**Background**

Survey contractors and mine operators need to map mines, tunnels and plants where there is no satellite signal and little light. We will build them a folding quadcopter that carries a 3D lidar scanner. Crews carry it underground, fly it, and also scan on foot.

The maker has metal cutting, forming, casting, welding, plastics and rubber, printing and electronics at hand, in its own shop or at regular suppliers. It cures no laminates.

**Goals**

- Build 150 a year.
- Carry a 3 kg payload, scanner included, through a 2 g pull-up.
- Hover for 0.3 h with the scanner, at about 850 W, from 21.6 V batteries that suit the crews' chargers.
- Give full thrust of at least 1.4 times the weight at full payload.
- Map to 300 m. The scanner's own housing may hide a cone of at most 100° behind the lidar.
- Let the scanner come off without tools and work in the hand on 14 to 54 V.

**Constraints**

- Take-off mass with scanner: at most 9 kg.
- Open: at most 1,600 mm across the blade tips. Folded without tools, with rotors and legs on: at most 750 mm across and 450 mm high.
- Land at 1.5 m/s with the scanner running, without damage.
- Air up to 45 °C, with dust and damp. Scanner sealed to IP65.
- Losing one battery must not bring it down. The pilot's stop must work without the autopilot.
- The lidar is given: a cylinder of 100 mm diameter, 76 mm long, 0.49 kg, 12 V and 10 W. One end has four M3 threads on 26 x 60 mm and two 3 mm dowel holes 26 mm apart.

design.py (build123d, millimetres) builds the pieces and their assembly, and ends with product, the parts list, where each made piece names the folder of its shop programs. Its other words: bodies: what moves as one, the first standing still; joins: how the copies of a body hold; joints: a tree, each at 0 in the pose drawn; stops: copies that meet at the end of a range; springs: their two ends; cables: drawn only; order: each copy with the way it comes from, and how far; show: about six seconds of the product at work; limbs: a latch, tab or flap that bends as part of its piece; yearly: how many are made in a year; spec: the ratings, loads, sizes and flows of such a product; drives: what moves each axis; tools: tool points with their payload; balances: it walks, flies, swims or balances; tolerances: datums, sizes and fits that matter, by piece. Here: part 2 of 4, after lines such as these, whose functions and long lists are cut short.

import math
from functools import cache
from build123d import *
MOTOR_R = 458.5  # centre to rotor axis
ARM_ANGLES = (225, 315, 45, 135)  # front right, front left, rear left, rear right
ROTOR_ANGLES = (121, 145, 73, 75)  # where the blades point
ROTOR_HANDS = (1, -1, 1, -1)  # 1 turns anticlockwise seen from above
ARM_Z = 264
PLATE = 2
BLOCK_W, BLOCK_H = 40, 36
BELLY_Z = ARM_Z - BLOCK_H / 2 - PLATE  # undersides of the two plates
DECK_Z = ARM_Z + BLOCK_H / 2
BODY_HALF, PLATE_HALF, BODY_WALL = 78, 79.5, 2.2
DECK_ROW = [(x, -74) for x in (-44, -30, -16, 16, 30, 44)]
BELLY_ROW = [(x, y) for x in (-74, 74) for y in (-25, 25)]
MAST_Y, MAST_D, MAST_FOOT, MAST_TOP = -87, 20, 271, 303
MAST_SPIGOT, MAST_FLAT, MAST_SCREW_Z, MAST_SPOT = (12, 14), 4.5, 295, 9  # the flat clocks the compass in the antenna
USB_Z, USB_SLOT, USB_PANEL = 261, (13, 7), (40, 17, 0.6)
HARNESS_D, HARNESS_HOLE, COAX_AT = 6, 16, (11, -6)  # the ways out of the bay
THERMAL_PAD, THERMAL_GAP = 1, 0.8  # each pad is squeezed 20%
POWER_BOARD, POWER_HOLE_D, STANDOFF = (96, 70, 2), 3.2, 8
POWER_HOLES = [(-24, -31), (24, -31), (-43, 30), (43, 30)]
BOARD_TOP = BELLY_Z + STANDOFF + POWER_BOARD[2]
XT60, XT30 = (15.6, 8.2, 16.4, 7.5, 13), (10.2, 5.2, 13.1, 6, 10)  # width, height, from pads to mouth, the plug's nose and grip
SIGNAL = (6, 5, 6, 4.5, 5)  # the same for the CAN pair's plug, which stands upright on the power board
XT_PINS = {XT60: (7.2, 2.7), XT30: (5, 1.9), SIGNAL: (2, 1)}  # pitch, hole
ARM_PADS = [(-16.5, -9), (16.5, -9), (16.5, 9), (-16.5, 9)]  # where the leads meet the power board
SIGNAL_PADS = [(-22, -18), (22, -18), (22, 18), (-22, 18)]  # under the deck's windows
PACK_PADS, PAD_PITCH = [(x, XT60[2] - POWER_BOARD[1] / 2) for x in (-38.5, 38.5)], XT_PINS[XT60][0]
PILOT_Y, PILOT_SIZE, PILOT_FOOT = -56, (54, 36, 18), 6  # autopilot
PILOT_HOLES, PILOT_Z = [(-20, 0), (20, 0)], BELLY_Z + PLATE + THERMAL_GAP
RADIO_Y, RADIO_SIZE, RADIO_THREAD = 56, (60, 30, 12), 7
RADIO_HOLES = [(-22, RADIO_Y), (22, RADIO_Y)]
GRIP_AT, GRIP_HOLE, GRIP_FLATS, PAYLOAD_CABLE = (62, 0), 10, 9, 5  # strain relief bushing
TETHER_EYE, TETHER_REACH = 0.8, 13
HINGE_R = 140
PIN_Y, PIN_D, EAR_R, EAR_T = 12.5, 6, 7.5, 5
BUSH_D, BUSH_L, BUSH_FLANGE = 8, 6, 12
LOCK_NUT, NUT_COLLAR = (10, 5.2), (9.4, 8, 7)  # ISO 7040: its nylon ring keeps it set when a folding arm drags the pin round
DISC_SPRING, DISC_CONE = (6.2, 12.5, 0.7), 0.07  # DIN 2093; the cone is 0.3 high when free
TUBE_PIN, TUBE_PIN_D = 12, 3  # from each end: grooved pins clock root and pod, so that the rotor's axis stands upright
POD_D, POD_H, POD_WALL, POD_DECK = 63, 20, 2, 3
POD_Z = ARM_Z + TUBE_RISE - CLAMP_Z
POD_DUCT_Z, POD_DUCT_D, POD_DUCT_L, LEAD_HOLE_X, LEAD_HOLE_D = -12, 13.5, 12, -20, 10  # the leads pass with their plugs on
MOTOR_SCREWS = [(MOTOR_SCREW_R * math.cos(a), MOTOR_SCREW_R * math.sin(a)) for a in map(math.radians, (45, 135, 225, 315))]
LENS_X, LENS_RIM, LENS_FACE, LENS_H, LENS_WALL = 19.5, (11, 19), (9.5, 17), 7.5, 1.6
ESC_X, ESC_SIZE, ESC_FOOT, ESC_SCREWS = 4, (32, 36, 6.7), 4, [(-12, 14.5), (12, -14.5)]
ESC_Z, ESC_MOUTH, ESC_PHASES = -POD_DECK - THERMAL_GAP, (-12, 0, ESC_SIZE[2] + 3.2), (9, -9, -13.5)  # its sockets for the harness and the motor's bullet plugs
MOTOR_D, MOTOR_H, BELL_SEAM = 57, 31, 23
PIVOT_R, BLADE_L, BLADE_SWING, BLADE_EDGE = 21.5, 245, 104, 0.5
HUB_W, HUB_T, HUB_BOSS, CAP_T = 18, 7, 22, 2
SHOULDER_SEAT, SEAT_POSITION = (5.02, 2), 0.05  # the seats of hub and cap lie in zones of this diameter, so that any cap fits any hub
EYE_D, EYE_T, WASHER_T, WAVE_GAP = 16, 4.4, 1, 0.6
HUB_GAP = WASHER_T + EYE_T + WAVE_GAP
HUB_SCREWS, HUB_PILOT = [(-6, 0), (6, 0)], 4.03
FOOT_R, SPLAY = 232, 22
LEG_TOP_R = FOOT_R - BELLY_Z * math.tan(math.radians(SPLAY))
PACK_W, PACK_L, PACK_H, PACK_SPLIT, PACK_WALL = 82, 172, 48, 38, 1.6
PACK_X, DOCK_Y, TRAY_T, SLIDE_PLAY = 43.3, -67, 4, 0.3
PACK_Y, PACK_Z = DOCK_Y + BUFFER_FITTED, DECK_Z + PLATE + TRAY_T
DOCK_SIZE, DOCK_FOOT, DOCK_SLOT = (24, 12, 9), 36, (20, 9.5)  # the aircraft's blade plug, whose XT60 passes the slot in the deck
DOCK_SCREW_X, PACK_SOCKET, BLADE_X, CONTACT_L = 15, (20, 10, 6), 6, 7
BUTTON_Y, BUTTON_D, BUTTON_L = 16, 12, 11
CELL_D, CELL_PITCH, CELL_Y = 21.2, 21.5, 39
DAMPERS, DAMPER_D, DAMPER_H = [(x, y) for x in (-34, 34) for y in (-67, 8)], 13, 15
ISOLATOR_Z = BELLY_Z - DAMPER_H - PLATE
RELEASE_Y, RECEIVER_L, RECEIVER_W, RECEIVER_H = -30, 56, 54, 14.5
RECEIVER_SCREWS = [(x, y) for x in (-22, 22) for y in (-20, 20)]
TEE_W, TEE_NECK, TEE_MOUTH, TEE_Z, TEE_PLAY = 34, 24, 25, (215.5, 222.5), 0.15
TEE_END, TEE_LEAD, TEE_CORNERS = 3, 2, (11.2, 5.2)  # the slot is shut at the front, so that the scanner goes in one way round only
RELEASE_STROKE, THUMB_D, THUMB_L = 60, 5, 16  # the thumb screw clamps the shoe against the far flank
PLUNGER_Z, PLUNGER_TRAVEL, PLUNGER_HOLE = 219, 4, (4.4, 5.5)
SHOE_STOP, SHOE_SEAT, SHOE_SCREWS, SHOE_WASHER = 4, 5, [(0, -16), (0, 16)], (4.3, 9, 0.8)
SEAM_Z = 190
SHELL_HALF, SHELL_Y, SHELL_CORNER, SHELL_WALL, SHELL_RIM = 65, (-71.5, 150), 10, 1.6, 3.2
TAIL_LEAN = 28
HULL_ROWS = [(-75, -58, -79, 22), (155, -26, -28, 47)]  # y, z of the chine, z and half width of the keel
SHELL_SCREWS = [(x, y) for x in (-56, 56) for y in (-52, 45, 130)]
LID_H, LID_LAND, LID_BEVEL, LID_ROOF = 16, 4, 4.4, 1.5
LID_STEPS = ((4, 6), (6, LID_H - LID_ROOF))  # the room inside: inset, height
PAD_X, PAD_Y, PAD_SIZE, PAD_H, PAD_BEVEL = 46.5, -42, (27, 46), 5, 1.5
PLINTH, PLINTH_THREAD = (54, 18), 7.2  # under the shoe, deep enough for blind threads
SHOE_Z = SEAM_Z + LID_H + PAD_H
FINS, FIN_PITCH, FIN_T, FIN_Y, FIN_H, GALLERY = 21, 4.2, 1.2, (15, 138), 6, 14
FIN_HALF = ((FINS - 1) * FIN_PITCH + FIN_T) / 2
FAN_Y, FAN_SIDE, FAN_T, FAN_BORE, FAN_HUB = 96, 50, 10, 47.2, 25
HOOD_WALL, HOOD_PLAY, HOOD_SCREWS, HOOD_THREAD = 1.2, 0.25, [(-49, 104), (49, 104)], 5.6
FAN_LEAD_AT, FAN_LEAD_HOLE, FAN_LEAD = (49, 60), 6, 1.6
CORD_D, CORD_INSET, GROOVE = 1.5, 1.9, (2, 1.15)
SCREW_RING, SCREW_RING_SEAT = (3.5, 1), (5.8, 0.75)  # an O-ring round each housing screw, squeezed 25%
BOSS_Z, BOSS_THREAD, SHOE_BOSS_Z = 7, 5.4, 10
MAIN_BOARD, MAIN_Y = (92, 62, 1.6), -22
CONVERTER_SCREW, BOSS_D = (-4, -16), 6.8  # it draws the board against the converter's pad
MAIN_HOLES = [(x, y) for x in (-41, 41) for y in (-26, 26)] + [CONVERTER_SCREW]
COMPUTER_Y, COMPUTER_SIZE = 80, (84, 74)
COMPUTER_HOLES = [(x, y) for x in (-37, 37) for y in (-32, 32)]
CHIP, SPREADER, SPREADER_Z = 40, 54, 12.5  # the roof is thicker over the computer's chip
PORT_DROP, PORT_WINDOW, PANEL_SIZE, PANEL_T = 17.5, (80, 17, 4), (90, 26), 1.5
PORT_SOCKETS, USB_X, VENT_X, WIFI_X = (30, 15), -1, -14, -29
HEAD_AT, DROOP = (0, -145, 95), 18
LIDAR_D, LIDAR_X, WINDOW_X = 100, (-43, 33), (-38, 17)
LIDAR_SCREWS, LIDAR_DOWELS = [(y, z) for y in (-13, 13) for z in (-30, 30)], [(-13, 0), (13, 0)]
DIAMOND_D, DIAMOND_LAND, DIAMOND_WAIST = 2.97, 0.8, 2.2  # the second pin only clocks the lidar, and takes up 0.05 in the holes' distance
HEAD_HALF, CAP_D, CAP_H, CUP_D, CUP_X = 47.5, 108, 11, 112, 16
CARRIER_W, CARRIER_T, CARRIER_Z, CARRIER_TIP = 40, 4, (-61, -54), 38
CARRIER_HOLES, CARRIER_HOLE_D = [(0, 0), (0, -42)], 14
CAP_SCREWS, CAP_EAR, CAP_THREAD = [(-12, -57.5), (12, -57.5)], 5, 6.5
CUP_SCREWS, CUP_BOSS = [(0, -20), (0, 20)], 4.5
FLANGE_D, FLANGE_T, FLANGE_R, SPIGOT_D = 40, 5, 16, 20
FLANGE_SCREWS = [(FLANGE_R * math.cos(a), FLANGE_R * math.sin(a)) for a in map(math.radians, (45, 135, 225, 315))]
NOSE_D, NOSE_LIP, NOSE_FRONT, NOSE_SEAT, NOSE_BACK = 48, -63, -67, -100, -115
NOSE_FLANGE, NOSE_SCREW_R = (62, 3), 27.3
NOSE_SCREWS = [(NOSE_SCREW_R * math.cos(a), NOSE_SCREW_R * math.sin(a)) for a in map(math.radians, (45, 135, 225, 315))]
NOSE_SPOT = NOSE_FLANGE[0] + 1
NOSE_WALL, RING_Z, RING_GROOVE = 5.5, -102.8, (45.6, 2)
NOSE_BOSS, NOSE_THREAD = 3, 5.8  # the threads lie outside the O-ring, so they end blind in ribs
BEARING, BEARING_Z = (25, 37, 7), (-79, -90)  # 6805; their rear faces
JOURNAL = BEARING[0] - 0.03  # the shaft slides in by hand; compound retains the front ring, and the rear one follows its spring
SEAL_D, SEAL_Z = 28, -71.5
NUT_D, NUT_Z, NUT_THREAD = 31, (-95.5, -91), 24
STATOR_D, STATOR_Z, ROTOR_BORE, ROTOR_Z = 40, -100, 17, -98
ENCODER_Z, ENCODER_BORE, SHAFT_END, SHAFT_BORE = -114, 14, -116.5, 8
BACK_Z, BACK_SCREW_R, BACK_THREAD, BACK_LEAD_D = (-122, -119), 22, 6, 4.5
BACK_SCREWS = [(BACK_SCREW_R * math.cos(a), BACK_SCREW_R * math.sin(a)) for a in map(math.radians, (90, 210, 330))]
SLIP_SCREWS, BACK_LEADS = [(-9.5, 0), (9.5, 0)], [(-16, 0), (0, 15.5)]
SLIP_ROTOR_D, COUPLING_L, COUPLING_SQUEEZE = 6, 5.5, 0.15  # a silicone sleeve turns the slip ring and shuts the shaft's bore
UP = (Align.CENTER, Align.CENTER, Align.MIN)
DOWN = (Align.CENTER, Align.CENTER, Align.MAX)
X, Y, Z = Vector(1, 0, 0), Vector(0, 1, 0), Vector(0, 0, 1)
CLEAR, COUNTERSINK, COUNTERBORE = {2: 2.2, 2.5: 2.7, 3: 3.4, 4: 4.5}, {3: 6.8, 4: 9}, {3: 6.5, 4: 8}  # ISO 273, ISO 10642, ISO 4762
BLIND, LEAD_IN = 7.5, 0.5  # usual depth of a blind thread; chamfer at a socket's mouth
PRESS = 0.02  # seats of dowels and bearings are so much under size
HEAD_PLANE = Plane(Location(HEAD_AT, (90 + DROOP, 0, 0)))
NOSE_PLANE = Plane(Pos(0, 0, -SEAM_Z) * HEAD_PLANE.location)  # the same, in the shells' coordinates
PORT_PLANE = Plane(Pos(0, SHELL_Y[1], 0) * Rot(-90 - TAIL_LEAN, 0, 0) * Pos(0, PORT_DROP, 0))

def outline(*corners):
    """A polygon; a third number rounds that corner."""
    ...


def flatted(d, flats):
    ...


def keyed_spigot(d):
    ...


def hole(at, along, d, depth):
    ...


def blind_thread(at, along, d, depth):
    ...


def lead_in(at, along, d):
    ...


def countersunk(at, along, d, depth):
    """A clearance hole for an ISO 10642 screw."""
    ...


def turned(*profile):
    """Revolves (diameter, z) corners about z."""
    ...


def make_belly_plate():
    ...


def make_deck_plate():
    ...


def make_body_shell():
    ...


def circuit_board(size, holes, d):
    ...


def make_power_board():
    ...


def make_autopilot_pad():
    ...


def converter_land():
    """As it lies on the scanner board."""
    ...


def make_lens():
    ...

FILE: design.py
def make_pack_lid():
    high = PACK_H - PACK_SPLIT
    with BuildPart() as lid:
        for wall, mode in ((0, Mode.ADD), (PACK_WALL, Mode.SUBTRACT)):
            for z, inset in ((0, 0), (3 - wall / 2, 0), (high - wall, 7 - wall / 2)):
                with BuildSketch(Plane.XY.offset(z)):
                    with Locations((0, PACK_L / 2)):
                        RectangleRounded(PACK_W - 2 * (inset + wall), PACK_L - 2 * (inset + wall), 4 - wall)
            loft(ruled=True, mode=mode)
        with Locations(*[(side * (PACK_W / 2 - PACK_WALL - 0.8), PACK_L / 2, 0) for side in (-1, 1)]):
            Box(1.2, PACK_L - 30, 4)  # lips that locate it in the case
            with Locations((0, 0, 1.2)):
                Box(2.4, PACK_L - 30, 2)
        hole((0, BUTTON_Y, high), -Z, BUTTON_D + 0.2, PACK_WALL)
    return lid.part


# ================================================================ isolator and quick release
def make_isolator_plate():
    (left, front), (right, rear) = DAMPERS[0], DAMPERS[-1]
    with BuildPart() as plate:
        with BuildSketch():
            side = [(right + 8, front - 8, 7), (right + 8, front + 8, 5), (RECEIVER_W / 2, front + 16, 8), (RECEIVER_W / 2, rear - 16, 8), (right + 8, rear - 8, 5), (right + 8, rear + 8, 7)]
            add(outline(*side, *[(-x, y, r) for x, y, r in reversed(side)]))
            with Locations(*DAMPERS, *[(x, y + RELEASE_Y) for x, y in RECEIVER_SCREWS]):
                Circle(1.7, mode=Mode.SUBTRACT)
            with Locations((0, (front + rear) / 2)):
                RectangleRounded(28, 72, 8, mode=Mode.SUBTRACT)
        extrude(amount=PLATE)
    return plate.part


def make_receiver():
    low, high = (z - ISOLATOR_Z for z in TEE_Z)
    mouth, end, roof = RECEIVER_L / 2, -RECEIVER_L / 2 - TEE_END, high + TEE_PLAY
    with BuildPart() as receiver:
        with BuildSketch():
            with Locations((0, mouth)):
                RectangleRounded(RECEIVER_W, mouth - end + 4, 4, align=(Align.CENTER, Align.MAX))
        extrude(amount=-RECEIVER_H)
        for half, floor, corner in zip((TEE_W / 2 + TEE_PLAY, TEE_MOUTH / 2), (low, -RECEIVER_H - 4), TEE_CORNERS):
            with BuildSketch(Plane.XY.offset(floor)):
                add(outline((half, mouth), (-half, mouth), (-half, end, corner), (half, end, corner)))
            extrude(amount=roof - floor, mode=Mode.SUBTRACT)
            for flare in (TEE_LEAD, 0):
                with BuildSketch(Plane.XZ.offset(TEE_LEAD - flare - mouth)):
                    with Locations((0, (floor + roof) / 2)):
                        RectangleRounded(2 * (half + flare), roof - floor + 2 * flare, 1 + flare)
            loft(mode=Mode.SUBTRACT)
        for x, y in RECEIVER_SCREWS:
            blind_thread((x, y, 0), -Z, 3, BLIND)
        for side, d in ((-1, 8), (1, THUMB_D)):
            hole((side * RECEIVER_W / 2, 0, PLUNGER_Z - ISOLATOR_Z), -side * X, d, (RECEIVER_W - TEE_W) / 2 + 2)
    return receiver.part


def make_shoe():
    """Acetal, so that it slides without cocking although the hand pushes far below it."""
    low, high = (z - SHOE_Z for z in TEE_Z)
    front, rear = -RECEIVER_L / 2, RECEIVER_L / 2 + SHOE_STOP
    with BuildPart() as shoe:
        for half, bevel, z0, z1 in ((TEE_NECK / 2, TEE_LEAD, 0, low), (TEE_W / 2, 5, low, high)):  # the bevels steer it in and push the plunger back
            with BuildSketch(Plane.XY.offset(z0)):
                Polygon((half, rear), (-half, rear), (-half, front + 10), (bevel - half, front), (half - bevel, front), (half, front + 10), align=None)
            extrude(amount=z1 - z0)
        with Locations((0, rear - SHOE_STOP / 2, high)):
            Box(TEE_W, SHOE_STOP, 3.5, align=UP)
        for x, y in SHOE_SCREWS:
            hole((x, y, high), -Z, SHOE_WASHER[1] + 0.5, high - SHOE_SEAT)
            hole((x, y, high), -Z, CLEAR[4], high)
        hole((-TEE_W / 2, 0, PLUNGER_Z - SHOE_Z), X, *PLUNGER_HOLE)
    return shoe.part


# ================================================================ scanner housing
def shell_plan(inset, z=0, leaning=False):
    front, rear = SHELL_Y
    if leaning:
        front, rear = front - z * math.tan(math.radians(DROOP)), rear + z * math.tan(math.radians(TAIL_LEAN))
    side, ends = inset if isinstance(inset, tuple) else (inset, inset)
    with BuildSketch(Plane.XY.offset(z)) as plan:
        with Locations((0, (front + rear) / 2)):
            RectangleRounded(2 * (SHELL_HALF - side), rear - front - 2 * ends, SHELL_CORNER - side)
    return plan.sketch


@cache
def hull(wall):
    """The lower shell's outer body, or with a wall the room inside it."""
    slim, ends = SHELL_RIM - SHELL_WALL, wall * 1.1
    face = NOSE_PLANE.to_local_coords(Vector(0, SHELL_Y[0], 0)).Z
    rows = [(0, (0, 0)), (-3, (0, 0)), (-8, (slim, 0)), (-100, (slim, 0))] if not wall else [(0, (slim + wall, ends)), (-100, (slim + wall, ends))]
    with BuildPart() as chin:  # swells round the head's drive
        start = face if not wall else NOSE_SEAT - NOSE_WALL
        turned((0, start), *[(d - 2 * wall, z) for d, z in ((NOSE_FLANGE[0], start), (NOSE_FLANGE[0], -109), (55, -124.5), (20, -150))], (0, -150))
    with BuildPart() as body:
        for y, chine, keel, half in HULL_ROWS:
            with BuildSketch(Plane.XZ.offset(-y)):
                side = [(half, keel + wall), (SHELL_HALF + 1, chine + wall * 1.1), (SHELL_HALF + 1, 1)]
                Polygon(*side, *[(-x, z) for x, z in reversed(side)], align=None)
        loft(ruled=True)
        loft([shell_plan(inset, z, True) for z, inset in rows], ruled=True, mode=Mode.INTERSECT)
        if wall:
            extrude(shell_plan(SHELL_RIM), -100, mode=Mode.INTERSECT)
            with Locations(NOSE_PLANE * Pos(0, -10, start)):
                Box(NOSE_FLANGE[0] + 2, NOSE_FLANGE[0] + 22, 10, align=UP, mode=Mode.SUBTRACT)
        add(NOSE_PLANE * chin.part)
        if wall:
            fillet([edge for edge in body.edges() if edge.length > 150 and edge.center().Z < -10], 1)
    return body.part


@cache
def shell_room():
    with BuildPart() as room:
        add(hull(SHELL_WALL))
        with BuildSketch():
            for x, y in SHELL_SCREWS:
                with Locations((x + math.copysign(4, x), y)):
                    SlotCenterToCenter(8, 6.4)
        extrude(amount=-100, mode=Mode.SUBTRACT)
        with BuildSketch(NOSE_PLANE.offset(NOSE_SEAT - NOSE_WALL + 1)):
            for x, y in NOSE_SCREWS[:2]:
                with Locations((x, y - 30)):
                    SlotCenterToCenter(60, 6, rotation=90)
        extrude(amount=-NOSE_BOSS - 1, mode=Mode.SUBTRACT)
    return room.part


def make_lower_shell():
    with BuildPart() as shell:
        add(hull(0))
        add(shell_room(), mode=Mode.SUBTRACT)
        seat, way = NOSE_PLANE.from_local_coords((0, 0, NOSE_SEAT)), NOSE_PLANE.z_dir
        hole(seat, way, NOSE_SPOT, 2)
        hole(seat, -way, NOSE_D, NOSE_WALL + NOSE_BOSS + 0.5)
        lead_in(seat, -way, NOSE_D)  # for the O-ring
        for x, y in NOSE_SCREWS:
            blind_thread(NOSE_PLANE.from_local_coords((x, y, NOSE_SEAT)), -way, 3, NOSE_THREAD)
        for x, y in SHELL_SCREWS:
            blind_thread((x, y, 0), -Z, 3, BLIND)
        with BuildSketch(PORT_PLANE.offset(1)):
            RectangleRounded(*PORT_WINDOW)
        extrude(amount=-4, mode=Mode.SUBTRACT)
    return shell.part


LAND_PLANE = Plane((0, MAIN_Y, BOSS_Z + THERMAL_GAP), x_dir=(1, 0, 0), z_dir=(0, 0, -1))  # the board hangs face down
LID_BOSSES = [(x, MAIN_Y - y) for x, y in MAIN_HOLES] + [(x, y + COMPUTER_Y) for x, y in COMPUTER_HOLES]
LID_SEAT = 6  # under the heads of the screws that close the housing


def make_upper_shell():
    land = converter_land()
    with BuildPart() as shell:
        loft([shell_plan(0), shell_plan(0, LID_LAND), shell_plan(LID_BEVEL, LID_H)], ruled=True)
        with BuildSketch(Plane.XY.offset(LID_H)):
            with Locations((-PAD_X, PAD_Y), (PAD_X, PAD_Y)):
                RectangleRounded(*PAD_SIZE, 6)
            with Locations((0, RELEASE_Y)):
                SlotOverall(*PLINTH, rotation=90)
        extrude(amount=PAD_H)
        chamfer(shell.edges().group_by(Axis.Z)[-1], PAD_BEVEL)
        with Locations((0, sum(FIN_Y) / 2, LID_H)):
            with GridLocations(FIN_PITCH, 1, FINS, 1):
                Box(FIN_T, FIN_Y[1] - FIN_Y[0], FIN_H, align=UP)
        with Locations((0, FAN_Y, LID_H)):
            Box(2 * SHELL_HALF, GALLERY, FIN_H, align=UP, mode=Mode.SUBTRACT)
        for inset, height in LID_STEPS:
            with BuildSketch() as room:
                add(shell_plan(inset))
                for x, y in SHELL_SCREWS:
                    with Locations((x + math.copysign(5, x), y)):
                        SlotCenterToCenter(10, 9, mode=Mode.SUBTRACT)
                fillet([v for v in room.vertices() if abs(abs(v.X) - SHELL_HALF + inset) < 0.01 and any(abs(v.Y - y) < 4.6 for _, y in SHELL_SCREWS)], 2.6)
            extrude(amount=height, mode=Mode.SUBTRACT)
        with Locations(*[(x, y + RELEASE_Y, SHOE_BOSS_Z) for x, y in SHOE_SCREWS]):
            Cylinder(4, LID_H - LID_ROOF - SHOE_BOSS_Z, align=UP)
        with Locations(*[(x, y, BOSS_Z) for x, y in LID_BOSSES + HOOD_SCREWS]):
            Cylinder(BOSS_D / 2, LID_H - LID_ROOF - BOSS_Z, align=UP)
        with BuildSketch(LAND_PLANE):
            add(land)
        extrude(amount=-(LID_H - LID_ROOF - BOSS_Z - THERMAL_GAP))
        with BuildSketch(Plane.XY.offset(SPREADER_Z)):
            with Locations((0, COMPUTER_Y)):
                RectangleRounded(SPREADER, SPREADER, 6)
        extrude(amount=LID_H - LID_ROOF - SPREADER_Z)
        with BuildSketch():
            add(shell_plan(CORD_INSET - GROOVE[0] / 2))
            add(shell_plan(CORD_INSET + GROOVE[0] / 2), mode=Mode.SUBTRACT)
        extrude(amount=GROOVE[1], mode=Mode.SUBTRACT)
        for x, y in SHELL_SCREWS:
            hole((x, y, 0), Z, *SCREW_RING_SEAT)
            hole((x, y, 0), Z, CLEAR[3], LID_SEAT)
            hole((x, y, LID_SEAT), Z, COUNTERBORE[3], 20)
        for x, y in LID_BOSSES:
            blind_thread((x, y, BOSS_Z), Z, 2.5, BOSS_THREAD)
        for x, y in SHOE_SCREWS:
            blind_thread((x, y + RELEASE_Y, LID_H + PAD_H), -Z, 4, PLINTH_THREAD)
        for x, y in HOOD_SCREWS:
            blind_thread((x, y, LID_H), -Z, 3, HOOD_THREAD)
        hole((*FAN_LEAD_AT, LID_H), -Z, FAN_LEAD_HOLE, LID_ROOF)
    return shell.part


def make_fan_hood():
    """Holds the fan down on the fins, guards it, and keeps its air between them."""
    half, pocket, top = FIN_HALF + HOOD_PLAY, FAN_SIDE + 2 * HOOD_PLAY, FIN_H + FAN_T
    front = FAN_Y - pocket / 2 - HOOD_WALL
    with BuildPart() as hood:
        with BuildSketch():
            with Locations((0, HOOD_SCREWS[1][1])):
                SlotCenterToCenter(2 * HOOD_SCREWS[1][0], 12)
        extrude(amount=HOOD_WALL)
        with Locations((0, front)):
            Box(2 * (half + HOOD_WALL), FIN_Y[1] - front, FIN_H + HOOD_WALL, align=(Align.CENTER, Align.MIN, Align.MIN))
        for side, corner, high, mode in ((pocket + 2 * HOOD_WALL, 4 + HOOD_WALL, top + HOOD_WALL, Mode.ADD), (pocket, 4, top, Mode.SUBTRACT)):
            with BuildSketch():
                with Locations((0, FAN_Y)):
                    RectangleRounded(side, side, corner)
            extrude(amount=high, mode=mode)
        with Locations((0, FAN_Y)):
            Box(2 * half, 2 * FAN_SIDE, FIN_H, align=UP, mode=Mode.SUBTRACT)
        with BuildSketch(Plane.XY.offset(top)):
            with Locations((0, FAN_Y)):
                Circle(FAN_BORE / 2)
                with GridLocations(6, 1, 7, 1):
                    Rectangle(HOOD_WALL, FAN_SIDE, mode=Mode.SUBTRACT)
                Rectangle(FAN_SIDE, HOOD_WALL, mode=Mode.SUBTRACT)
        extrude(amount=HOOD_WALL, mode=Mode.SUBTRACT)
        hole((pocket / 2, FAN_Y, FIN_H + FAN_T / 2), X, FAN_LEAD_HOLE, HOOD_WALL)
        for x, y in HOOD_SCREWS:
            hole((x, y, 0), Z, CLEAR[3], HOOD_WALL)
    return hood.part


def make_cord_seal():
    with BuildPart() as cord:
        path = shell_plan(CORD_INSET).face().outer_wire()
        with BuildSketch(Plane(path @ 0, z_dir=path % 0)):
            Circle(CORD_D / 2)
        sweep(path=path)
    return cord.part


def make_port_panel():
    with BuildPart() as panel:
        with BuildSketch():
            RectangleRounded(*PANEL_SIZE, 6)
        extrude(amount=PANEL_T)
        chamfer(panel.edges().group_by(Axis.Z)[-1], 0.6)
        with BuildSketch():
            RectangleRounded(PORT_WINDOW[0] - 0.4, PORT_WINDOW[1] - 0.4, 3.8)
        extrude(amount=-PANEL_T)
        for x, d in [*[(x, 9.2) for x in PORT_SOCKETS], (USB_X, 12.1), (VENT_X, 5.1)]:
            hole((x, 0, PANEL_T), -Z, d, 2 * PANEL_T)
    return panel.part


# ================================================================ head
BEARING_SEAT = BEARING[1] - PRESS
BULKHEAD_OUTSIDE = [(NOSE_D - 2, NOSE_LIP), (NOSE_D, NOSE_LIP - 1), (NOSE_D, NOSE_SEAT + NOSE_FLANGE[1]), (NOSE_FLANGE[0] - 1, NOSE_SEAT + NOSE_FLANGE[1]),
                    (NOSE_FLANGE[0], NOSE_SEAT + NOSE_FLANGE[1] - 0.5), (NOSE_FLANGE[0], NOSE_SEAT), (NOSE_D - 0.05, NOSE_SEAT), (NOSE_D - 0.05, NOSE_BACK + 0.5), (NOSE_D - 1.05, NOSE_BACK)]
BULKHEAD_INSIDE = [(STATOR_D + 1.05, NOSE_BACK), (STATOR_D + 0.05, NOSE_BACK + 0.5), (STATOR_D + 0.05, STATOR_Z), (STATOR_D - 1.6, STATOR_Z), (STATOR_D - 1.6, BEARING_Z[1] - 0.7), (BEARING_SEAT, BEARING_Z[1]),
                   (BEARING_SEAT, BEARING_Z[1] + BEARING[2]), (34, BEARING_Z[1] + BEARING[2]), (34, BEARING_Z[0]), (BEARING_SEAT, BEARING_Z[0]), (BEARING_SEAT, NOSE_FRONT - 0.5),
                   (BEARING[1] + 1, NOSE_FRONT), (FLANGE_D + 1, NOSE_FRONT), (FLANGE_D + 1, NOSE_LIP)]


def make_bulkhead():
    with BuildPart() as bulkhead:
        turned(*BULKHEAD_OUTSIDE, *BULKHEAD_INSIDE)
        with BuildSketch(Plane.XY.offset(RING_Z)):
            Circle(NOSE_D / 2 + 1)
            Circle(RING_GROOVE[0] / 2, mode=Mode.SUBTRACT)
        extrude(amount=RING_GROOVE[1] / 2, both=True, mode=Mode.SUBTRACT)
        for x, y in NOSE_SCREWS:
            hole((x, y, NOSE_SEAT), Z, CLEAR[3], NOSE_FLANGE[1])
        for x, y in BACK_SCREWS:
            blind_thread((x, y, NOSE_BACK), Z, 2, BACK_THREAD)
    return bulkhead.part


FLANGE_Z = CARRIER_Z[0]
RELIEF = (NUT_THREAD - 1.5, NUT_Z[1], 1.5)  # diameter, front flank, width; the nut seats on this flank, so that the spring is 1 high
SHAFT_FRONT = [(SPIGOT_D - 1.03, FLANGE_Z + 4), (SPIGOT_D - 0.03, FLANGE_Z + 3.5), (SPIGOT_D - 0.03, FLANGE_Z), (FLANGE_D, FLANGE_Z)]
SHAFT_REAR = [(FLANGE_D, FLANGE_Z - FLANGE_T), (SEAL_D, FLANGE_Z - FLANGE_T), (SEAL_D, BEARING_Z[0] + BEARING[2] + 0.5), (SEAL_D - 0.6, BEARING_Z[0] + BEARING[2]), (JOURNAL, BEARING_Z[0] + BEARING[2]),
              (JOURNAL, RELIEF[1] + 0.4), (JOURNAL - 0.4, RELIEF[1]), (NUT_THREAD, RELIEF[1] - 0.4), (NUT_THREAD, NUT_Z[0] - 0.2), (NUT_THREAD - 1.6, NUT_Z[0] - 1), (21, NUT_Z[0] - 1), (21, ROTOR_Z),
              (ROTOR_BORE - 0.03, ROTOR_Z), (ROTOR_BORE - 0.03, ENCODER_Z + 0.5), (ROTOR_BORE - 1.03, ENCODER_Z), (ENCODER_BORE - 0.03, ENCODER_Z), (ENCODER_BORE - 0.03, SHAFT_END + 0.4), (ENCODER_BORE - 0.83, SHAFT_END)]
SHAFT_HOLLOW = (16, 36)


def make_head_shaft():
    with BuildPart() as shaft:
        turned(*SHAFT_FRONT, *SHAFT_REAR, (SHAFT_BORE, SHAFT_END), (SHAFT_BORE, SHAFT_FRONT[0][1]))
        hole((0, 0, SHAFT_FRONT[0][1]), -Z, *SHAFT_HOLLOW)
        with BuildSketch(Plane.XY.offset(RELIEF[1])):
            Circle(BEARING[0] / 2 + 1)
            Circle(RELIEF[0] / 2, mode=Mode.SUBTRACT)
        extrude(amount=-RELIEF[2], mode=Mode.SUBTRACT)
        for x, y in FLANGE_SCREWS:
            hole((x, y, FLANGE_Z), -Z, 3, FLANGE_T)
        hole((0, FLANGE_R, FLANGE_Z), -Z, 3 - PRESS, FLANGE_T)
    return shaft.part


HEAD_NUT = [(NUT_D - 2.6, NUT_Z[1]), (NUT_D, NUT_Z[1] - 1.3), (NUT_D, NUT_Z[0])]
NUT_SLOT = (3, 1.5)


def make_head_nut():
    with BuildPart() as nut:
        turned(*HEAD_NUT, (NUT_THREAD, NUT_Z[0]), (NUT_THREAD, NUT_Z[1]))
        with Locations((0, 0, NUT_Z[0])):
            Box(NUT_D + 2, *NUT_SLOT, align=UP, mode=Mode.SUBTRACT)  # for a slotted key
    return nut.part


BACK_OUTSIDE = [(STATOR_D - 0.8, NOSE_BACK + 1), (STATOR_D, NOSE_BACK + 0.6), (STATOR_D, NOSE_BACK), (NOSE_D - 0.4, NOSE_BACK), (NOSE_D - 0.4, BACK_Z[0])]
BACK_ROOM, BACK_BORE = 37.5, 12.6


def make_rear_cover():
    with BuildPart() as cover:
        turned(*BACK_OUTSIDE, (BACK_BORE, BACK_Z[0]), (BACK_BORE, BACK_Z[1]), (BACK_ROOM, BACK_Z[1]), (BACK_ROOM, NOSE_BACK + 1))
        for places, d, depth in ((BACK_SCREWS, CLEAR[2], NOSE_BACK - BACK_Z[0]), (SLIP_SCREWS, 2, 3), (BACK_LEADS, BACK_LEAD_D, 3)):
            for x, y in places:
                hole((x, y, BACK_Z[0]), Z, d, depth)
    return cover.part


CARRIER_X = (CAP_H - HEAD_HALF, LIDAR_X[1] + CARRIER_T)


def make_lidar_carrier():
    (top, base), (back, face), seat = CARRIER_X, CARRIER_Z, LIDAR_X[1]
    with BuildPart() as carrier:
        with BuildSketch(Plane.XZ):
            add(outline((top, back), (base, back, 4), (base, CARRIER_TIP), (seat, CARRIER_TIP), (seat, face, 5.2), (top, face)))
        extrude(amount=CARRIER_W / 2, both=True)
        hole((0, 0, back), Z, SPIGOT_D, face - back)
        hole((0, FLANGE_R, back), Z, 3, face - back)
        for x, y in FLANGE_SCREWS:
            countersunk((x, y, face), -Z, 3, face - back)
        for places, d in ((LIDAR_SCREWS, CLEAR[3]), (LIDAR_DOWELS, 3 - PRESS), (CUP_SCREWS, 3), (CARRIER_HOLES, CARRIER_HOLE_D)):
            for y, z in places:
                hole((base, y, z), -X, d, CARRIER_T)
        for y, z in CAP_SCREWS:
            blind_thread((top, y, z), X, 3, CAP_THREAD)
    return carrier.part


def make_lidar_cap():
    rim, mouth, inner = CAP_D / 2, CARRIER_X[0], LIDAR_D / 2 + 0.3
    with BuildPart() as cap:
        with BuildSketch():
            add(outline((1.2 - HEAD_HALF, 0), (1.2 - HEAD_HALF, rim - 10), (-HEAD_HALF, rim - 8.5), (-HEAD_HALF, rim, 3), (mouth, rim, 1),
                        (mouth, inner), (2.6 - HEAD_HALF, inner), (2.6 - HEAD_HALF, 0)))
        revolve(axis=Axis.X)
        with BuildSketch(Plane.YZ.offset(mouth)):
            add(outline((-CARRIER_W / 2, -45), (-CARRIER_W / 2, CARRIER_Z[0], 3), (CARRIER_W / 2, CARRIER_Z[0], 3), (CARRIER_W / 2, -45)))
            Circle(inner + 0.5, mode=Mode.SUBTRACT)
            with Locations(*CAP_SCREWS):
                Circle(1.7, mode=Mode.SUBTRACT)
        extrude(amount=-CAP_EAR)
    return cap.part

def make_lidar_cup():
    rim, wall, inner, base = CUP_D / 2, 1.4, LIDAR_D / 2 + 0.4, CARRIER_X[1]
    with BuildPart() as cup:
        with BuildSketch():
            add(outline((HEAD_HALF, 0), (HEAD_HALF, rim, 9), (CUP_X, rim, 1.5), (CUP_X, inner), (CUP_X + wall, inner), (CUP_X + wall, rim - wall),
                        (HEAD_HALF - wall, rim - wall, 9 - wall), (HEAD_HALF - wall, 0)))
        revolve(axis=Axis.X)
        with Locations((base + 0.4, 0, -44)):
            Box(30, CARRIER_W + 0.8, 20, align=(Align.MAX, Align.CENTER, Align.MAX), mode=Mode.SUBTRACT)
        with BuildSketch(Plane.YZ.offset(base)):
            with Locations(*CUP_SCREWS):
                Circle(4.8)
        extrude(amount=HEAD_HALF - base - 0.5)
        for y, z in CUP_SCREWS:
            hole((base, y, z), X, 3.4, CUP_BOSS)
            hole((base + CUP_BOSS, y, z), X, 6.6, 10)
    return cup.part


# ================================================================ standard parts
SCREW_HEADS = {"ISO4762": {2: (3.8, 2, 1.5), 2.5: (4.5, 2.5, 2), 3: (5.5, 3, 2.5), 4: (7, 4, 3)},
               "ISO7380": {2.5: (4.7, 1.4, 1.5), 3: (5.7, 1.65, 2), 4: (7.6, 2.2, 2.5)},
               "ISO10642": {3: (6.72, 1.86, 2), 4: (8.96, 2.48, 2.5)},
               "TAPPING": {2.2: (4.2, 1.8, 1.5), 2.9: (5.5, 2.4, 2)}}  # head diameter, height, key


@cache
def screw(name):
    standard, size = name.split()
    d, length = map(float, size.lstrip("M").split("x"))
    head, high, key = SCREW_HEADS[standard][d]
    top = 0 if standard == "ISO10642" else high
    crown = {"ISO4762": [(d, 0), (head, 0), (head, 0.9 * high), (0.9 * head, high)],
             "ISO7380": [(d, 0), (head, 0), (head, 0.15 * high), (0.85 * head, 0.55 * high), (0.5 * head, high)],
             "ISO10642": [(d, -high), (head, 0)],
             "TAPPING": [(d, 0), (head, 0), (head, 0.55 * high), (0.66 * head, high)]}[standard]
    with BuildPart() as part:
        turned((0, -length), (0.77 * d, -length), (d, 0.12 * d - length), *crown, (0, top))
        with BuildSketch(Plane.XY.offset(top)):
            RegularPolygon(key / 2, 6, major_radius=False)
        extrude(amount=-0.55 * high, mode=Mode.SUBTRACT)
    return part.part


@cache
def ring(bore, outside, high):
    with BuildPart() as part:
        Cylinder(outside / 2, high, align=UP)
        Cylinder(bore / 2, high, align=UP, mode=Mode.SUBTRACT)
    return part.part


@cache
def dowel(d, length):
    with BuildPart() as part:
        Cylinder(d / 2, length, align=UP)
        chamfer(part.edges().filter_by(GeomType.CIRCLE), 0.1 * d)
    return part.part


def make_diamond_pin():
    """A dowel whose outer half is relieved to two lands, which lie across the line to the round dowel."""
    side = [(DIAMOND_LAND / 2, -DIAMOND_D / 2), (DIAMOND_WAIST / 2, 0), (DIAMOND_LAND / 2, DIAMOND_D / 2)]
    with BuildPart() as pin:
        turned((0, 0), (DIAMOND_D - 1, 0), (DIAMOND_D, 0.8), (DIAMOND_D, CARRIER_T), (3, CARRIER_T), (3, 2 * CARRIER_T - 0.3), (2.4, 2 * CARRIER_T), (0, 2 * CARRIER_T))
        with BuildSketch():
            Circle(DIAMOND_D)
            Polygon(*side, *[(-x, -y) for x, y in side], align=None, mode=Mode.SUBTRACT)
        extrude(amount=CARRIER_T, mode=Mode.SUBTRACT)
    return pin.part


def round_part(*profile):
    with BuildPart() as part:
        turned(*profile)
    return part.part


def make_bearing_inner():
    bore, _, wide = BEARING
    return round_part((bore, 0), (28.8, 0), (28.8, 2), (27.6, 3), (27.6, 4), (28.8, 5), (28.8, wide), (bore, wide))


def make_bearing_outer():
    _, outside, wide = BEARING  # with its balls and shields
    return round_part((29.2, 0), (outside, 0), (outside, wide), (29.2, wide), (29.2, 5.3), (27.63, 3.99), (27.63, 3.01), (29.2, 1.7))


def make_bush():
    return round_part((PIN_D + 0.03, 1), (BUSH_FLANGE, 1), (BUSH_FLANGE, 0), (BUSH_D, 0), (BUSH_D, 1.5 - BUSH_L), (BUSH_D - 0.5, 1 - BUSH_L), (PIN_D + 0.03, 1 - BUSH_L))


def make_disc_spring():
    bore, outside, thick = DISC_SPRING
    return round_part((outside, 0), (outside, thick), (bore, thick + DISC_CONE), (bore, DISC_CONE))


def hex_nut(bore, flats, high):
    with BuildPart() as nut:
        with BuildSketch():
            RegularPolygon(flats / 2, 6, major_radius=False, rotation=30)
            Circle(bore / 2, mode=Mode.SUBTRACT)
        extrude(amount=high)
    return nut.part


def make_hinge_nut():
    (flats, high), (foot, tip, top) = LOCK_NUT, NUT_COLLAR
    with BuildPart() as nut:
        add(hex_nut(PIN_D, flats, high))
        turned((PIN_D, high), (foot, high), (tip, top), (PIN_D, top))
    return nut.part


def make_grooved_pin():
    return round_part((0, -5), (2.3, -5), (TUBE_PIN_D, -4.1), (TUBE_PIN_D, 0), (5.2, 0), (4.4, 1), (2.4, 1.6), (0, 1.8))


def make_thumb_screw():
    with BuildPart() as part:
        turned((0, -THUMB_L), (THUMB_D - 1, -THUMB_L), (THUMB_D, 0.5 - THUMB_L), (THUMB_D, 0), (9, 0), (9, 4), (13, 4), (13, 11), (12, 11.5), (0, 11.5))
        with PolarLocations(6.5, 18):
            Cylinder(0.5, 12, align=UP, mode=Mode.SUBTRACT)  # knurl
    return part.part


def make_shoulder_screw():
    top = HUB_GAP + CAP_T
    with BuildPart() as part:
        turned((0, 0.2 - HUB_T), (4, 0.2 - HUB_T), (4, -SHOULDER_SEAT[1]), (5, -SHOULDER_SEAT[1]), (5, top), (9, top), (9, top + 2.4), (8, top + 3), (0, top + 3))
        with BuildSketch(Plane.XY.offset(top + 3)):
            RegularPolygon(1.25, 6, major_radius=False)
        extrude(amount=-2, mode=Mode.SUBTRACT)
    return part.part


SET_SCREW = (8, 2.3)  # ISO 4026 M3: length, tip


def make_set_screw():
    long, tip = SET_SCREW
    with BuildPart() as part:
        turned((0, -long), (tip, -long), (3, 0.35 - long), (3, 0), (0, 0))
        with BuildSketch():
            RegularPolygon(0.75, 6, major_radius=False)
        extrude(amount=-2, mode=Mode.SUBTRACT)
    return part.part


def o_ring(bore, cord):
    with BuildPart() as part:
        Torus((bore + cord) / 2, cord / 2)
    return part.part


def sleeve_grommet(seat, bore, flange, length):
    """Pushed in from one side, 0.2 over the size of its hole."""
    return round_part((bore, 1), (flange, 1), (flange, 0), (seat + 0.2, 0), (seat + 0.2, 0.5 - length), (seat - 0.6, -length), (bore, -length))


def make_bay_grommet():
    """Its skin stretches over the harness's plug and shuts on its sleeve."""
    seat = HARNESS_HOLE + 0.2
    return round_part((HARNESS_D, 1.5), (seat + 3.5, 1.5), (seat + 3.5, 0), (seat, 0), (seat, -BODY_WALL - 1), (seat - 1, -BODY_WALL - 2), (seat - 3, -BODY_WALL - 2), (seat - 3, 0.7), (HARNESS_D, 0.7))


def make_usb_cap():
    wide, high = USB_SLOT
    with BuildPart() as cap:
        for over, thick in ((2, 1), (0.2, USB_PANEL[2] - BODY_WALL)):
            with BuildSketch():
                SlotOverall(wide + over, high + over)
            extrude(amount=thick)
    return cap.part


def make_tether_eye():
    with BuildPart() as eye:
        with BuildSketch():
            Circle(3.5)
            Rectangle(3.4, TETHER_REACH, align=(Align.CENTER, Align.MIN))
            Circle(1.6, mode=Mode.SUBTRACT)
        extrude(amount=TETHER_EYE)
        with Locations(Plane((0, TETHER_REACH, 1.6), z_dir=-Y)):
            Cylinder(1.5, 7, align=UP)
    return eye.part


def xt_section(kind, inset=0):
    """Two bevelled corners key it."""
    half, high = kind[0] / 2 - inset, kind[1] / 2 - inset
    return outline((-half, -high), (half - high / 2, -high), (half, -high / 2), (half, high / 2), (half - high / 2, high), (-half, high))


def xt_mouth(kind):
    return Plane((kind[2], 0, kind[1] / 2), x_dir=Y, z_dir=X)


def make_xt_header(kind):
    with BuildPart() as header:
        extrude(xt_mouth(kind) * xt_section(kind), -kind[2] - 2)
        extrude(xt_mouth(kind) * xt_section(kind, 0.7), -kind[3], mode=Mode.SUBTRACT)
        pitch, d = XT_PINS[kind]
        with GridLocations(1, pitch, 1, 2):
            Cylinder(d / 2 - 0.1, 3, align=DOWN)
    return header.part


def make_xt_plug(kind):
    with BuildPart() as plug:
        extrude(xt_section(kind), kind[4])
        extrude(xt_section(kind, 0.68), -kind[3])  # its sprung contacts grip
    return plug.part


def make_signal_header():
    pitch, d = XT_PINS[SIGNAL]
    with BuildPart() as header:
        extrude(xt_section(SIGNAL), SIGNAL[2])
        extrude(Plane.XY.offset(SIGNAL[2]) * xt_section(SIGNAL, 0.7), -SIGNAL[3], mode=Mode.SUBTRACT)
        with GridLocations(pitch, 1, 2, 1):
            Cylinder(d / 2 - 0.1, 3, align=DOWN)
    return header.part


def make_strain_relief():
    with BuildPart() as bushing:
        turned((0, 0), (GRIP_HOLE - 0.2, 0), (GRIP_HOLE - 0.2, -PLATE - 0.1), (GRIP_HOLE + 1, -PLATE - 0.1), (GRIP_HOLE - 1.8, -8.4), (0, -8.4))
        Box(20, GRIP_FLATS - 0.2, 20, mode=Mode.INTERSECT)
        extrude(flatted(13, 11.4), 5.6)
        fillet(bushing.faces().sort_by(Axis.Z)[-1].edges(), 0.8)
        Cylinder(PAYLOAD_CABLE / 2, 20, mode=Mode.SUBTRACT)
        Box(20, 0.3, 10, align=DOWN, mode=Mode.SUBTRACT)  # between its halves
    return bushing.part


# ================================================================ bought units
def make_motor_base():
    with BuildPart() as base:
        turned((13, 0), (MOTOR_D - 3, 0), (MOTOR_D - 1, 2), (MOTOR_D - 1, 8), (MOTOR_D - 4, 8), (MOTOR_D - 4, 2), (31, 2), (31, 5.8), (16, 5.8), (16, 22), (13, 22))
        for x, y in MOTOR_SCREWS:
            hole((x, y, 0), Z, 3, 5.8)
        hole((LEAD_HOLE_X - 0.5, 0, 0), Z, 7, 2)
    return base.part


def make_motor_stator():
    with BuildPart() as stator:
        with BuildSketch(Plane.XY.offset(9)):
            Circle(25)
            Circle(23.5, mode=Mode.SUBTRACT)
            with PolarLocations(24, 12, 15):
                Rectangle(4, 2, mode=Mode.SUBTRACT)
            Circle(14.5)
            Circle(8, mode=Mode.SUBTRACT)
        extrude(amount=14)
        with Locations((0, 0, 16)):
            with PolarLocations(18.9, 12):
                Box(9.8, 6.6, 18)  # coils
    return stator.part


def make_motor_bell():
    with BuildPart() as bell:
        turned((0, 1), (9, 1), (9, 2.9), (6, 2.9), (6, 22.1), (8, 22.1), (8, 23.5), (20, 23.5), (22, 28), (54, 27), (54, 23), (50.8, 23), (50.8, 9),
               (MOTOR_D, 9), (MOTOR_D, BELL_SEAM - 0.6), (MOTOR_D - 1.2, BELL_SEAM), (MOTOR_D, BELL_SEAM + 0.6), (MOTOR_D, MOTOR_H - 4),
               (MOTOR_D - 6, MOTOR_H - 0.5), (24, MOTOR_H), (4, MOTOR_H), (4, MOTOR_H + 4), (0, MOTOR_H + 4))
        with BuildSketch(Plane.XY.offset(26)):
            with PolarLocations(19, 8):
                Circle(4.5)  # vents
        extrude(amount=6, mode=Mode.SUBTRACT)
        for x, y in HUB_SCREWS:
            hole((x, y, MOTOR_H), -Z, 3, 7.5)
    return bell.part


def cased(size, corner=2, feet=(), foot=0):
    """Its feet, if it has any, set the squeeze of a thermal pad."""
    with BuildPart() as case:
        with BuildSketch():
            RectangleRounded(size[0], size[1], corner)
        extrude(amount=size[2])
        chamfer(case.edges().group_by(Axis.Z)[-1], 0.8)
        for at in feet:
            with Locations(at):
                Cylinder(foot / 2, THERMAL_GAP, align=DOWN)
    return case.part


ESC_SOCKET = Plane(ESC_MOUTH, x_dir=Y, z_dir=-X)
ESC_SIGNAL = Plane((ESC_MOUTH[0], -10, ESC_MOUTH[2]), x_dir=Y, z_dir=-X)  # beside it, for the CAN pair


def make_controller():
    with BuildPart() as controller:
        add(cased(ESC_SIZE, 2, ESC_SCREWS, ESC_FOOT))
        for mouth, kind in ((ESC_SOCKET, XT30), (ESC_SIGNAL, SIGNAL)):
            with Locations(mouth):
                Box(kind[0] + 1.2, XT30[1] + 1.4, 10, align=DOWN)
            extrude(mouth * xt_section(kind, 0.7), -kind[3], mode=Mode.SUBTRACT)
        with Locations(*[Plane((-ESC_SIZE[0] / 2, y, ESC_SIZE[2] / 2), z_dir=-X) for y in ESC_PHASES]):
            Cylinder(2, 1, align=UP)
        for x, y in ESC_SCREWS:
            hole((x, y, -THERMAL_GAP), Z, CLEAR[2], ESC_SIZE[2] + THERMAL_GAP)
    return controller.part


def make_autopilot():
    with BuildPart() as pilot:
        add(cased(PILOT_SIZE, 3, PILOT_HOLES, PILOT_FOOT))
        for x, y in PILOT_HOLES:
            hole((x, y, -THERMAL_GAP), Z, 3, 6)
        with BuildSketch(Plane.XZ.offset(PILOT_SIZE[1] / 2)):
            with Locations((0, USB_Z - PILOT_Z)):
                SlotOverall(8.4, 2.6)  # USB-C socket
        extrude(amount=-6, mode=Mode.SUBTRACT)
    return pilot.part


def make_radio():
    with BuildPart() as radio:
        add(cased(RADIO_SIZE))
        for x, _ in RADIO_HOLES:
            hole((x, 0, 0), Z, 3, RADIO_THREAD)
    return radio.part


def make_satellite_antenna():
    d, long = MAST_SPIGOT
    with BuildPart() as antenna:
        turned((0, 0), (33, 0), (33, 2.5), (28, 3.5), (24.5, 60), (22, 62), (0, 62))
        extrude(keyed_spigot(d), -long)
        chamfer(antenna.edges().group_by(Axis.Z)[0], LEAD_IN)
        hole((MAST_FLAT, 0, MAST_SCREW_Z - MAST_TOP), -X, 3, BLIND)
    return antenna.part


def make_radio_antenna():
    with BuildPart() as stub:
        turned((0, 7), (5, 7), (5, 0), (7, 0), (7, -12), (0, -12))
        with Locations((0, 0, -12)):
            Sphere(3.8)
        with Locations(Plane((0, 0, -12), z_dir=(1, 0, -1))):
            Cone(3.3, 3.8, 50, align=UP)
    return stub.part


def make_damper():
    waist = [(DAMPER_D, 0), (DAMPER_D, 2), (DAMPER_D - 3, 3.5), (DAMPER_D, 6), (DAMPER_D, DAMPER_H - 6), (DAMPER_D - 3, DAMPER_H - 3.5), (DAMPER_D, DAMPER_H - 2), (DAMPER_D, DAMPER_H)]
    return round_part((0, 5.5), (3, 5.5), (3, 0), *waist, (3, DAMPER_H), (3, DAMPER_H - 5.5), (0, DAMPER_H - 5.5))


PLUNGER_THREAD = (RECEIVER_W - TEE_W) / 2 - 0.4


def make_plunger_body():
    with BuildPart() as body:
        Cylinder(4, PLUNGER_THREAD, align=DOWN)
        with BuildSketch():
            RegularPolygon(5, 6, major_radius=False, rotation=30)
        extrude(amount=4)
        Cylinder(2.03, 30, mode=Mode.SUBTRACT)
    return body.part


def make_plunger_pin():
    tip = -PLUNGER_THREAD - PLUNGER_TRAVEL
    return round_part((0, tip), (3.2, tip), (4, tip + 0.4), (4, 4), (9, 4), (8, 10), (13, 14), (13, 16), (10, 18), (0, 18))


def make_cell_block():
    rise = CELL_PITCH * math.sin(math.radians(60))
    with BuildPart() as block:
        with BuildSketch(Plane.YZ):
            with Locations(*[((k + layer / 2) * CELL_PITCH, 11 + layer * rise) for k in range(6) for layer in (0, 1)]):
                Circle(CELL_D / 2)
        extrude(amount=34, both=True)
        with BuildSketch(Plane.YZ.offset(32)):  # holders with the nickel strips
            add(outline((-11, 0, 3), (5.5 * CELL_PITCH + 11, 0, 3), (5.5 * CELL_PITCH + 11, 22 + rise, 10), (-11, 22 + rise, 10)))
        mirror(extrude(amount=3.6), about=Plane.YZ)
    return block.part


def make_pack_guard():
    with BuildPart() as board:
        Box(68, 5, 32, align=UP)
    return board.part


def pack_contacts(play):
    """Two blades, and between them four pins: the CAN pair, the pack's own wake line and one that tells the pack that it is home."""
    with BuildSketch() as contacts:
        with GridLocations(2 * BLADE_X, 1, 2, 1):
            Rectangle(6 + play, 1.5 + play)
        with GridLocations(2, 2, 2, 2):
            Rectangle(0.8 + play, 0.8 + play)
    return contacts.sketch


def make_pack_plug():
    wide, long, high = DOCK_SIZE
    with BuildPart() as plug:
        with Locations((0, 0, -TRAY_T)):
            Box(wide, long, TRAY_T + high, align=UP)
            Box(DOCK_FOOT, long, TRAY_T - SLIDE_PLAY, align=UP)
        extrude(Plane((0, long / 2, PACK_WALL + PACK_SOCKET[2] / 2), x_dir=X, z_dir=Y) * pack_contacts(0), CONTACT_L)
        chamfer(plug.edges().group_by(Axis.Y)[-1], 0.3)
        for x in (-DOCK_SCREW_X, DOCK_SCREW_X):
            hole((x, 0, -TRAY_T), Z, 3, TRAY_T)
    return plug.part


def make_pack_socket():
    with BuildPart() as socket:
        Box(*PACK_SOCKET, align=(Align.CENTER, Align.MIN, Align.MIN))
        extrude(Plane((0, 0, PACK_SOCKET[2] / 2), x_dir=X, z_dir=Y) * pack_contacts(0.3), CONTACT_L + 1, mode=Mode.SUBTRACT)
    return socket.part


def make_pack_button():
    return round_part((0, -BUTTON_L), (BUTTON_D, -BUTTON_L), (BUTTON_D, 0), (14, 0), (14, 0.7), (12.4, 1.5), (10, 1.5), (9, 1.1), (0, 1.1))


def make_fan_frame():
    with BuildPart() as frame:
        with BuildSketch():
            RectangleRounded(FAN_SIDE, FAN_SIDE, 4.2)
            Circle(FAN_BORE / 2, mode=Mode.SUBTRACT)
        extrude(amount=FAN_T)
        Cylinder(FAN_HUB / 2, 2, align=UP)
        with PolarLocations(FAN_SIDE / 4, 3):
            Box(FAN_SIDE / 2 - 1, 3.8, 2, align=UP)  # struts
    return frame.part


def make_fan_rotor():
    middle, high = FAN_T / 2 + 0.8, FAN_T - 2.6
    with BuildPart() as rotor:
        with Locations((0, 0, middle)):
            with PolarLocations(FAN_SIDE / 2 - 8, 7):
                Box(14, 11, 0.7, rotation=(35, 0, 0))
            Cylinder(FAN_BORE / 2 - 0.7, high, mode=Mode.INTERSECT)
            Cylinder(FAN_HUB / 2, high)
    return rotor.part


def make_computer():
    with BuildPart() as computer:
        add(circuit_board((*COMPUTER_SIZE, 1.6), COMPUTER_HOLES, 2.7))
        with Locations((0, 0, 1.6)):
            Box(CHIP, CHIP, SPREADER_Z - THERMAL_GAP - BOSS_Z, align=UP)  # heat spreader
        with Locations((0, -29, 0)):
            Box(50, 9, 6, align=DOWN)  # sockets
    return computer.part


def make_storage_drive():
    with BuildPart() as drive:
        Box(80, 22, 3.5, align=DOWN)  # M.2 2280
    return drive.part


def make_port_socket():
    return round_part((0, -12), (9, -12), (9, 0), (12, 0), (12, 1.5), (7, 1.5), (7, -7), (0, -7))


def make_port_cap():
    return round_part((0, -5), (7.2, -5), (7.2, 1.5), (12, 1.5), (12, 4), (10, 5), (0, 5))


def make_payload_plug():
    return round_part((0, -7), (7, -7), (7, 1.6), (9.5, 1.6), (9.5, 15), (6, 22), (0, 22))


def make_usb_socket():
    with BuildPart() as socket:
        turned((0, -10), (12, -10), (12, 0), (15, 0), (15, 1.5), (0, 1.5))
        with BuildSketch(Plane.XY.offset(1.5)):
            SlotOverall(8.4, 2.6)
        extrude(amount=-6.5, mode=Mode.SUBTRACT)
    return socket.part


def make_vent():
    return round_part((0, -4), (5, -4), (5, 0), (8, 0), (8, 1.5), (6, 2.5), (0, 2.5))


def make_wifi_antenna():
    with BuildPart() as strip:
        Box(18, 10, 0.8, align=DOWN)
    return strip.part


def make_lip_seal():
    return round_part((SEAL_D, 0), (SEAL_D + 1.2, 0), (SEAL_D + 2.5, 2.8), (BEARING[1] - 2, 2.8), (BEARING[1] - 2, 0), (BEARING[1], 0), (BEARING[1], 4), (SEAL_D + 1.5, 4), (SEAL_D, 1))


def make_head_stator():
    with BuildPart() as stack:
        add(ring(25.5, STATOR_D, 8))
        with PolarLocations(12.75, 12):
            Box(2.4, 1.2, 8, align=UP, mode=Mode.SUBTRACT)
    return stack.part


def make_head_windings():
    with BuildPart() as windings:
        for z, way in ((0, -1), (8, 1)):
            turned((28.1, z), (37, z), (37, z + 2.5 * way), (34.8, z + 3.6 * way), (30.3, z + 3.6 * way), (28.1, z + 2.5 * way))
    return windings.part


def make_head_rotor():
    with BuildPart() as rotor:
        add(ring(ROTOR_BORE, 24.7, 12))
        with PolarLocations(12.35, 14):
            Box(4, 0.5, 12, align=UP, mode=Mode.SUBTRACT)
    return rotor.part


def make_encoder_reader():
    with BuildPart() as reader:
        add(ring(15, 36, 2))
        for x, y in BACK_LEADS:
            hole((x * 1.1, y * 1.1, 0), Z, 7, 2)
    return reader.part


def make_slip_ring_body():
    with BuildPart() as body:
        turned((6.1, 2.5), (12.5, 2.5), (12.5, 0), (24, 0), (24, -1.5), (12.5, -1.5), (12.5, -19), (0, -19), (0, -17), (6.1, -17))
        for x, y in SLIP_SCREWS:
            hole((x, y, 0), -Z, 2.2, 1.5)
    return body.part


def make_slip_ring_rotor():
    return round_part((0, -16.9), (SLIP_ROTOR_D, -16.9), (SLIP_ROTOR_D, 10.5), (SLIP_ROTOR_D - 1, 11), (0, 11))


LIDAR_PLANE = Plane.YZ  # the lidar's own z lies along the head's x


def make_lidar_base():
    seat, top = LIDAR_X[1], WINDOW_X[1]
    with BuildPart() as base:
        turned((0, seat), (LIDAR_D - 4, seat), (LIDAR_D, seat - 2), (LIDAR_D, top), (LIDAR_D - 5, top), (LIDAR_D - 5, seat - 6), (30, seat - 6), (30, top), (12, top), (12, WINDOW_X[0] + 4), (0, WINDOW_X[0] + 4))
        for x, y in LIDAR_SCREWS + LIDAR_DOWELS:
            hole((x, y, seat), -Z, 3, 5)
    return base.part


def make_lidar_window():
    top = LIDAR_X[0]
    return round_part((0, top), (LIDAR_D, top), (LIDAR_D, WINDOW_X[1]), (LIDAR_D - 4, WINDOW_X[1]), (LIDAR_D - 4, top + 2.5), (0, top + 2.5))


def make_lidar_rotor():
    low, high = WINDOW_X[1] - 0.1, WINDOW_X[0] + 2
    with BuildPart() as rotor:
        turned((12.1, low), (88, low), (88, low - 3), (22, low - 3), (22, high), (12.1, high))
        with Locations((0, 4, low - 3)):
            with GridLocations(46, 1, 2, 1):
                Box(24, 44, 44, align=DOWN)  # emitter and receiver
        with BuildSketch(Plane.XZ.offset(18)):
            with Locations((-20, low - 25), (20, low - 25)):
                Circle(9)  # their lenses
        extrude(amount=14)
    return rotor.part


# ================================================================ where the copies stand
FLIP = Rot(180, 0, 0)
HINGES = [Rot(0, 0, angle) * Pos(HINGE_R, 0, ARM_Z) for angle in ARM_ANGLES]
PODS = [Rot(0, 0, angle) * Pos(MOTOR_R, 0, POD_Z) for angle in ARM_ANGLES]
BELLS = [Pos(pod.position) * Rot(0, 0, angle) for pod, angle in zip(PODS, ROTOR_ANGLES)]
HUBS = [bell * Pos(0, 0, MOTOR_H) for bell in BELLS]
PIVOTS = [hub * Rot(0, 0, turn) * Pos(PIVOT_R, 0, HUB_T) for hub in HUBS for turn in (0, 180)]
LEGS = [Rot(0, 0, angle) * Pos(LEG_TOP_R, 0, BELLY_Z) * Rot(0, -SPLAY, 0) for angle in ARM_ANGLES]
LAMPS = [pod * Pos(LENS_X, 0, -POD_H) for pod in PODS]
PACKS = [Pos(x, PACK_Y, PACK_Z) for x in (-PACK_X, PACK_X)]
SCANNER, HEAD = Pos(0, 0, SEAM_Z), HEAD_PLANE.location
LIDAR = HEAD * LIDAR_PLANE.location
PORTS = SCANNER * PORT_PLANE.location
PLUNGER = Location((-RECEIVER_W / 2, RELEASE_Y, PLUNGER_Z), (0, -90, 0))
THUMB = Location((TEE_W / 2 + THUMB_L, RELEASE_Y, PLUNGER_Z), (0, 90, 0))
FAN, PILOT = SCANNER * Pos(0, FAN_Y, LID_H + FIN_H), Pos(0, PILOT_Y, PILOT_Z)
CONTROLLERS = [pod * Pos(ESC_X, 0, ESC_Z) * FLIP for pod in PODS]
PACK_HEADERS = [Pos(x, y, BOARD_TOP) * Rot(0, 0, -90) for x, y in PACK_PADS]
ARM_HEADERS = [Pos(x, y, BOARD_TOP) * Rot(0, 0, 180 * (x < 0)) for x, y in ARM_PADS]
PACK_LEADS, HARNESSES = ([header * xt_mouth(kind).location for header in headers] for headers, kind in ((PACK_HEADERS, XT60), (ARM_HEADERS, XT30)))
POD_PLUGS = [controller * ESC_SOCKET.location for controller in CONTROLLERS]
SIGNAL_HEADERS = [Pos(x, y, BOARD_TOP) for x, y in SIGNAL_PADS]
SIGNAL_LEADS = [header * Pos(0, 0, SIGNAL[2]) for header in SIGNAL_HEADERS]
POD_SIGNALS = [controller * ESC_SIGNAL.location for controller in CONTROLLERS]
TETHERS = [Pos(*RADIO_HOLES[0], BELLY_Z) * FLIP, Pos(0, RELEASE_Y, ISOLATOR_Z + PLATE) * Pos(*RECEIVER_SCREWS[1])]  # its eyes lie under these two screws


def spots(frames, places, z, turn=Location()):
    frames = frames if isinstance(frames, list) else [frames]
    return [frame * Pos(x, y, z) * turn for frame in frames for x, y in places]


def copies(places, piece):
    return [place * piece for place in places]


if __name__ == "__main__":
    here, top, low = Location(), BLOCK_H / 2, -BLOCK_H / 2
    lens, bearing_inner, bearing_outer = make_lens(), make_bearing_inner(), make_bearing_outer()
    outboard, inboard = Rot(0, 90, 0), Rot(0, -90, 0)
    blades = {hand: [pivot * Pos(0, 0, WASHER_T + EYE_T / 2) for k, pivot in enumerate(PIVOTS) if ROTOR_HANDS[k // 2] == hand] for hand in (1, -1)}
    assembly = Compound(children=[
        Pos(0, 0, BELLY_Z) * make_belly_plate(),  # Belly plate
        Pos(0, 0, DECK_Z) * make_deck_plate(),  # Deck plate
        Pos(0, 0, BELLY_Z + PLATE) * make_body_shell(),  # Body shell
        *copies(spots(here, DECK_ROW, DECK_Z + PLATE) + spots(here, BELLY_ROW, BELLY_Z, FLIP), screw("TAPPING 2.9x9.5")),  # Shell screw
        *copies(spots(here, POWER_HOLES, BELLY_Z), ring(3, 4.2, STANDOFF)),  # Standoff
        Pos(0, 0, BELLY_Z + STANDOFF) * make_power_board(),  # Power board
        *copies(spots(here, POWER_HOLES, BOARD_TOP), screw("ISO7380 M3x8")),  # Power board screw
        *copies(PACK_HEADERS, make_xt_header(XT60)),  # Pack header
        *copies(PACK_LEADS, make_xt_plug(XT60)),  # Pack lead plug
        *copies(ARM_HEADERS, make_xt_header(XT30)),  # Arm header
        *copies(HARNESSES + POD_PLUGS, make_xt_plug(XT30)),  # Harness plug
        *copies(SIGNAL_HEADERS, make_signal_header()),  # Signal header
        *copies(SIGNAL_LEADS + POD_SIGNALS, make_xt_plug(SIGNAL)),  # Signal plug
        PILOT * Pos(0, 0, -THERMAL_PAD) * make_autopilot_pad(),  # Autopilot pad
        PILOT * make_autopilot(),  # Autopilot
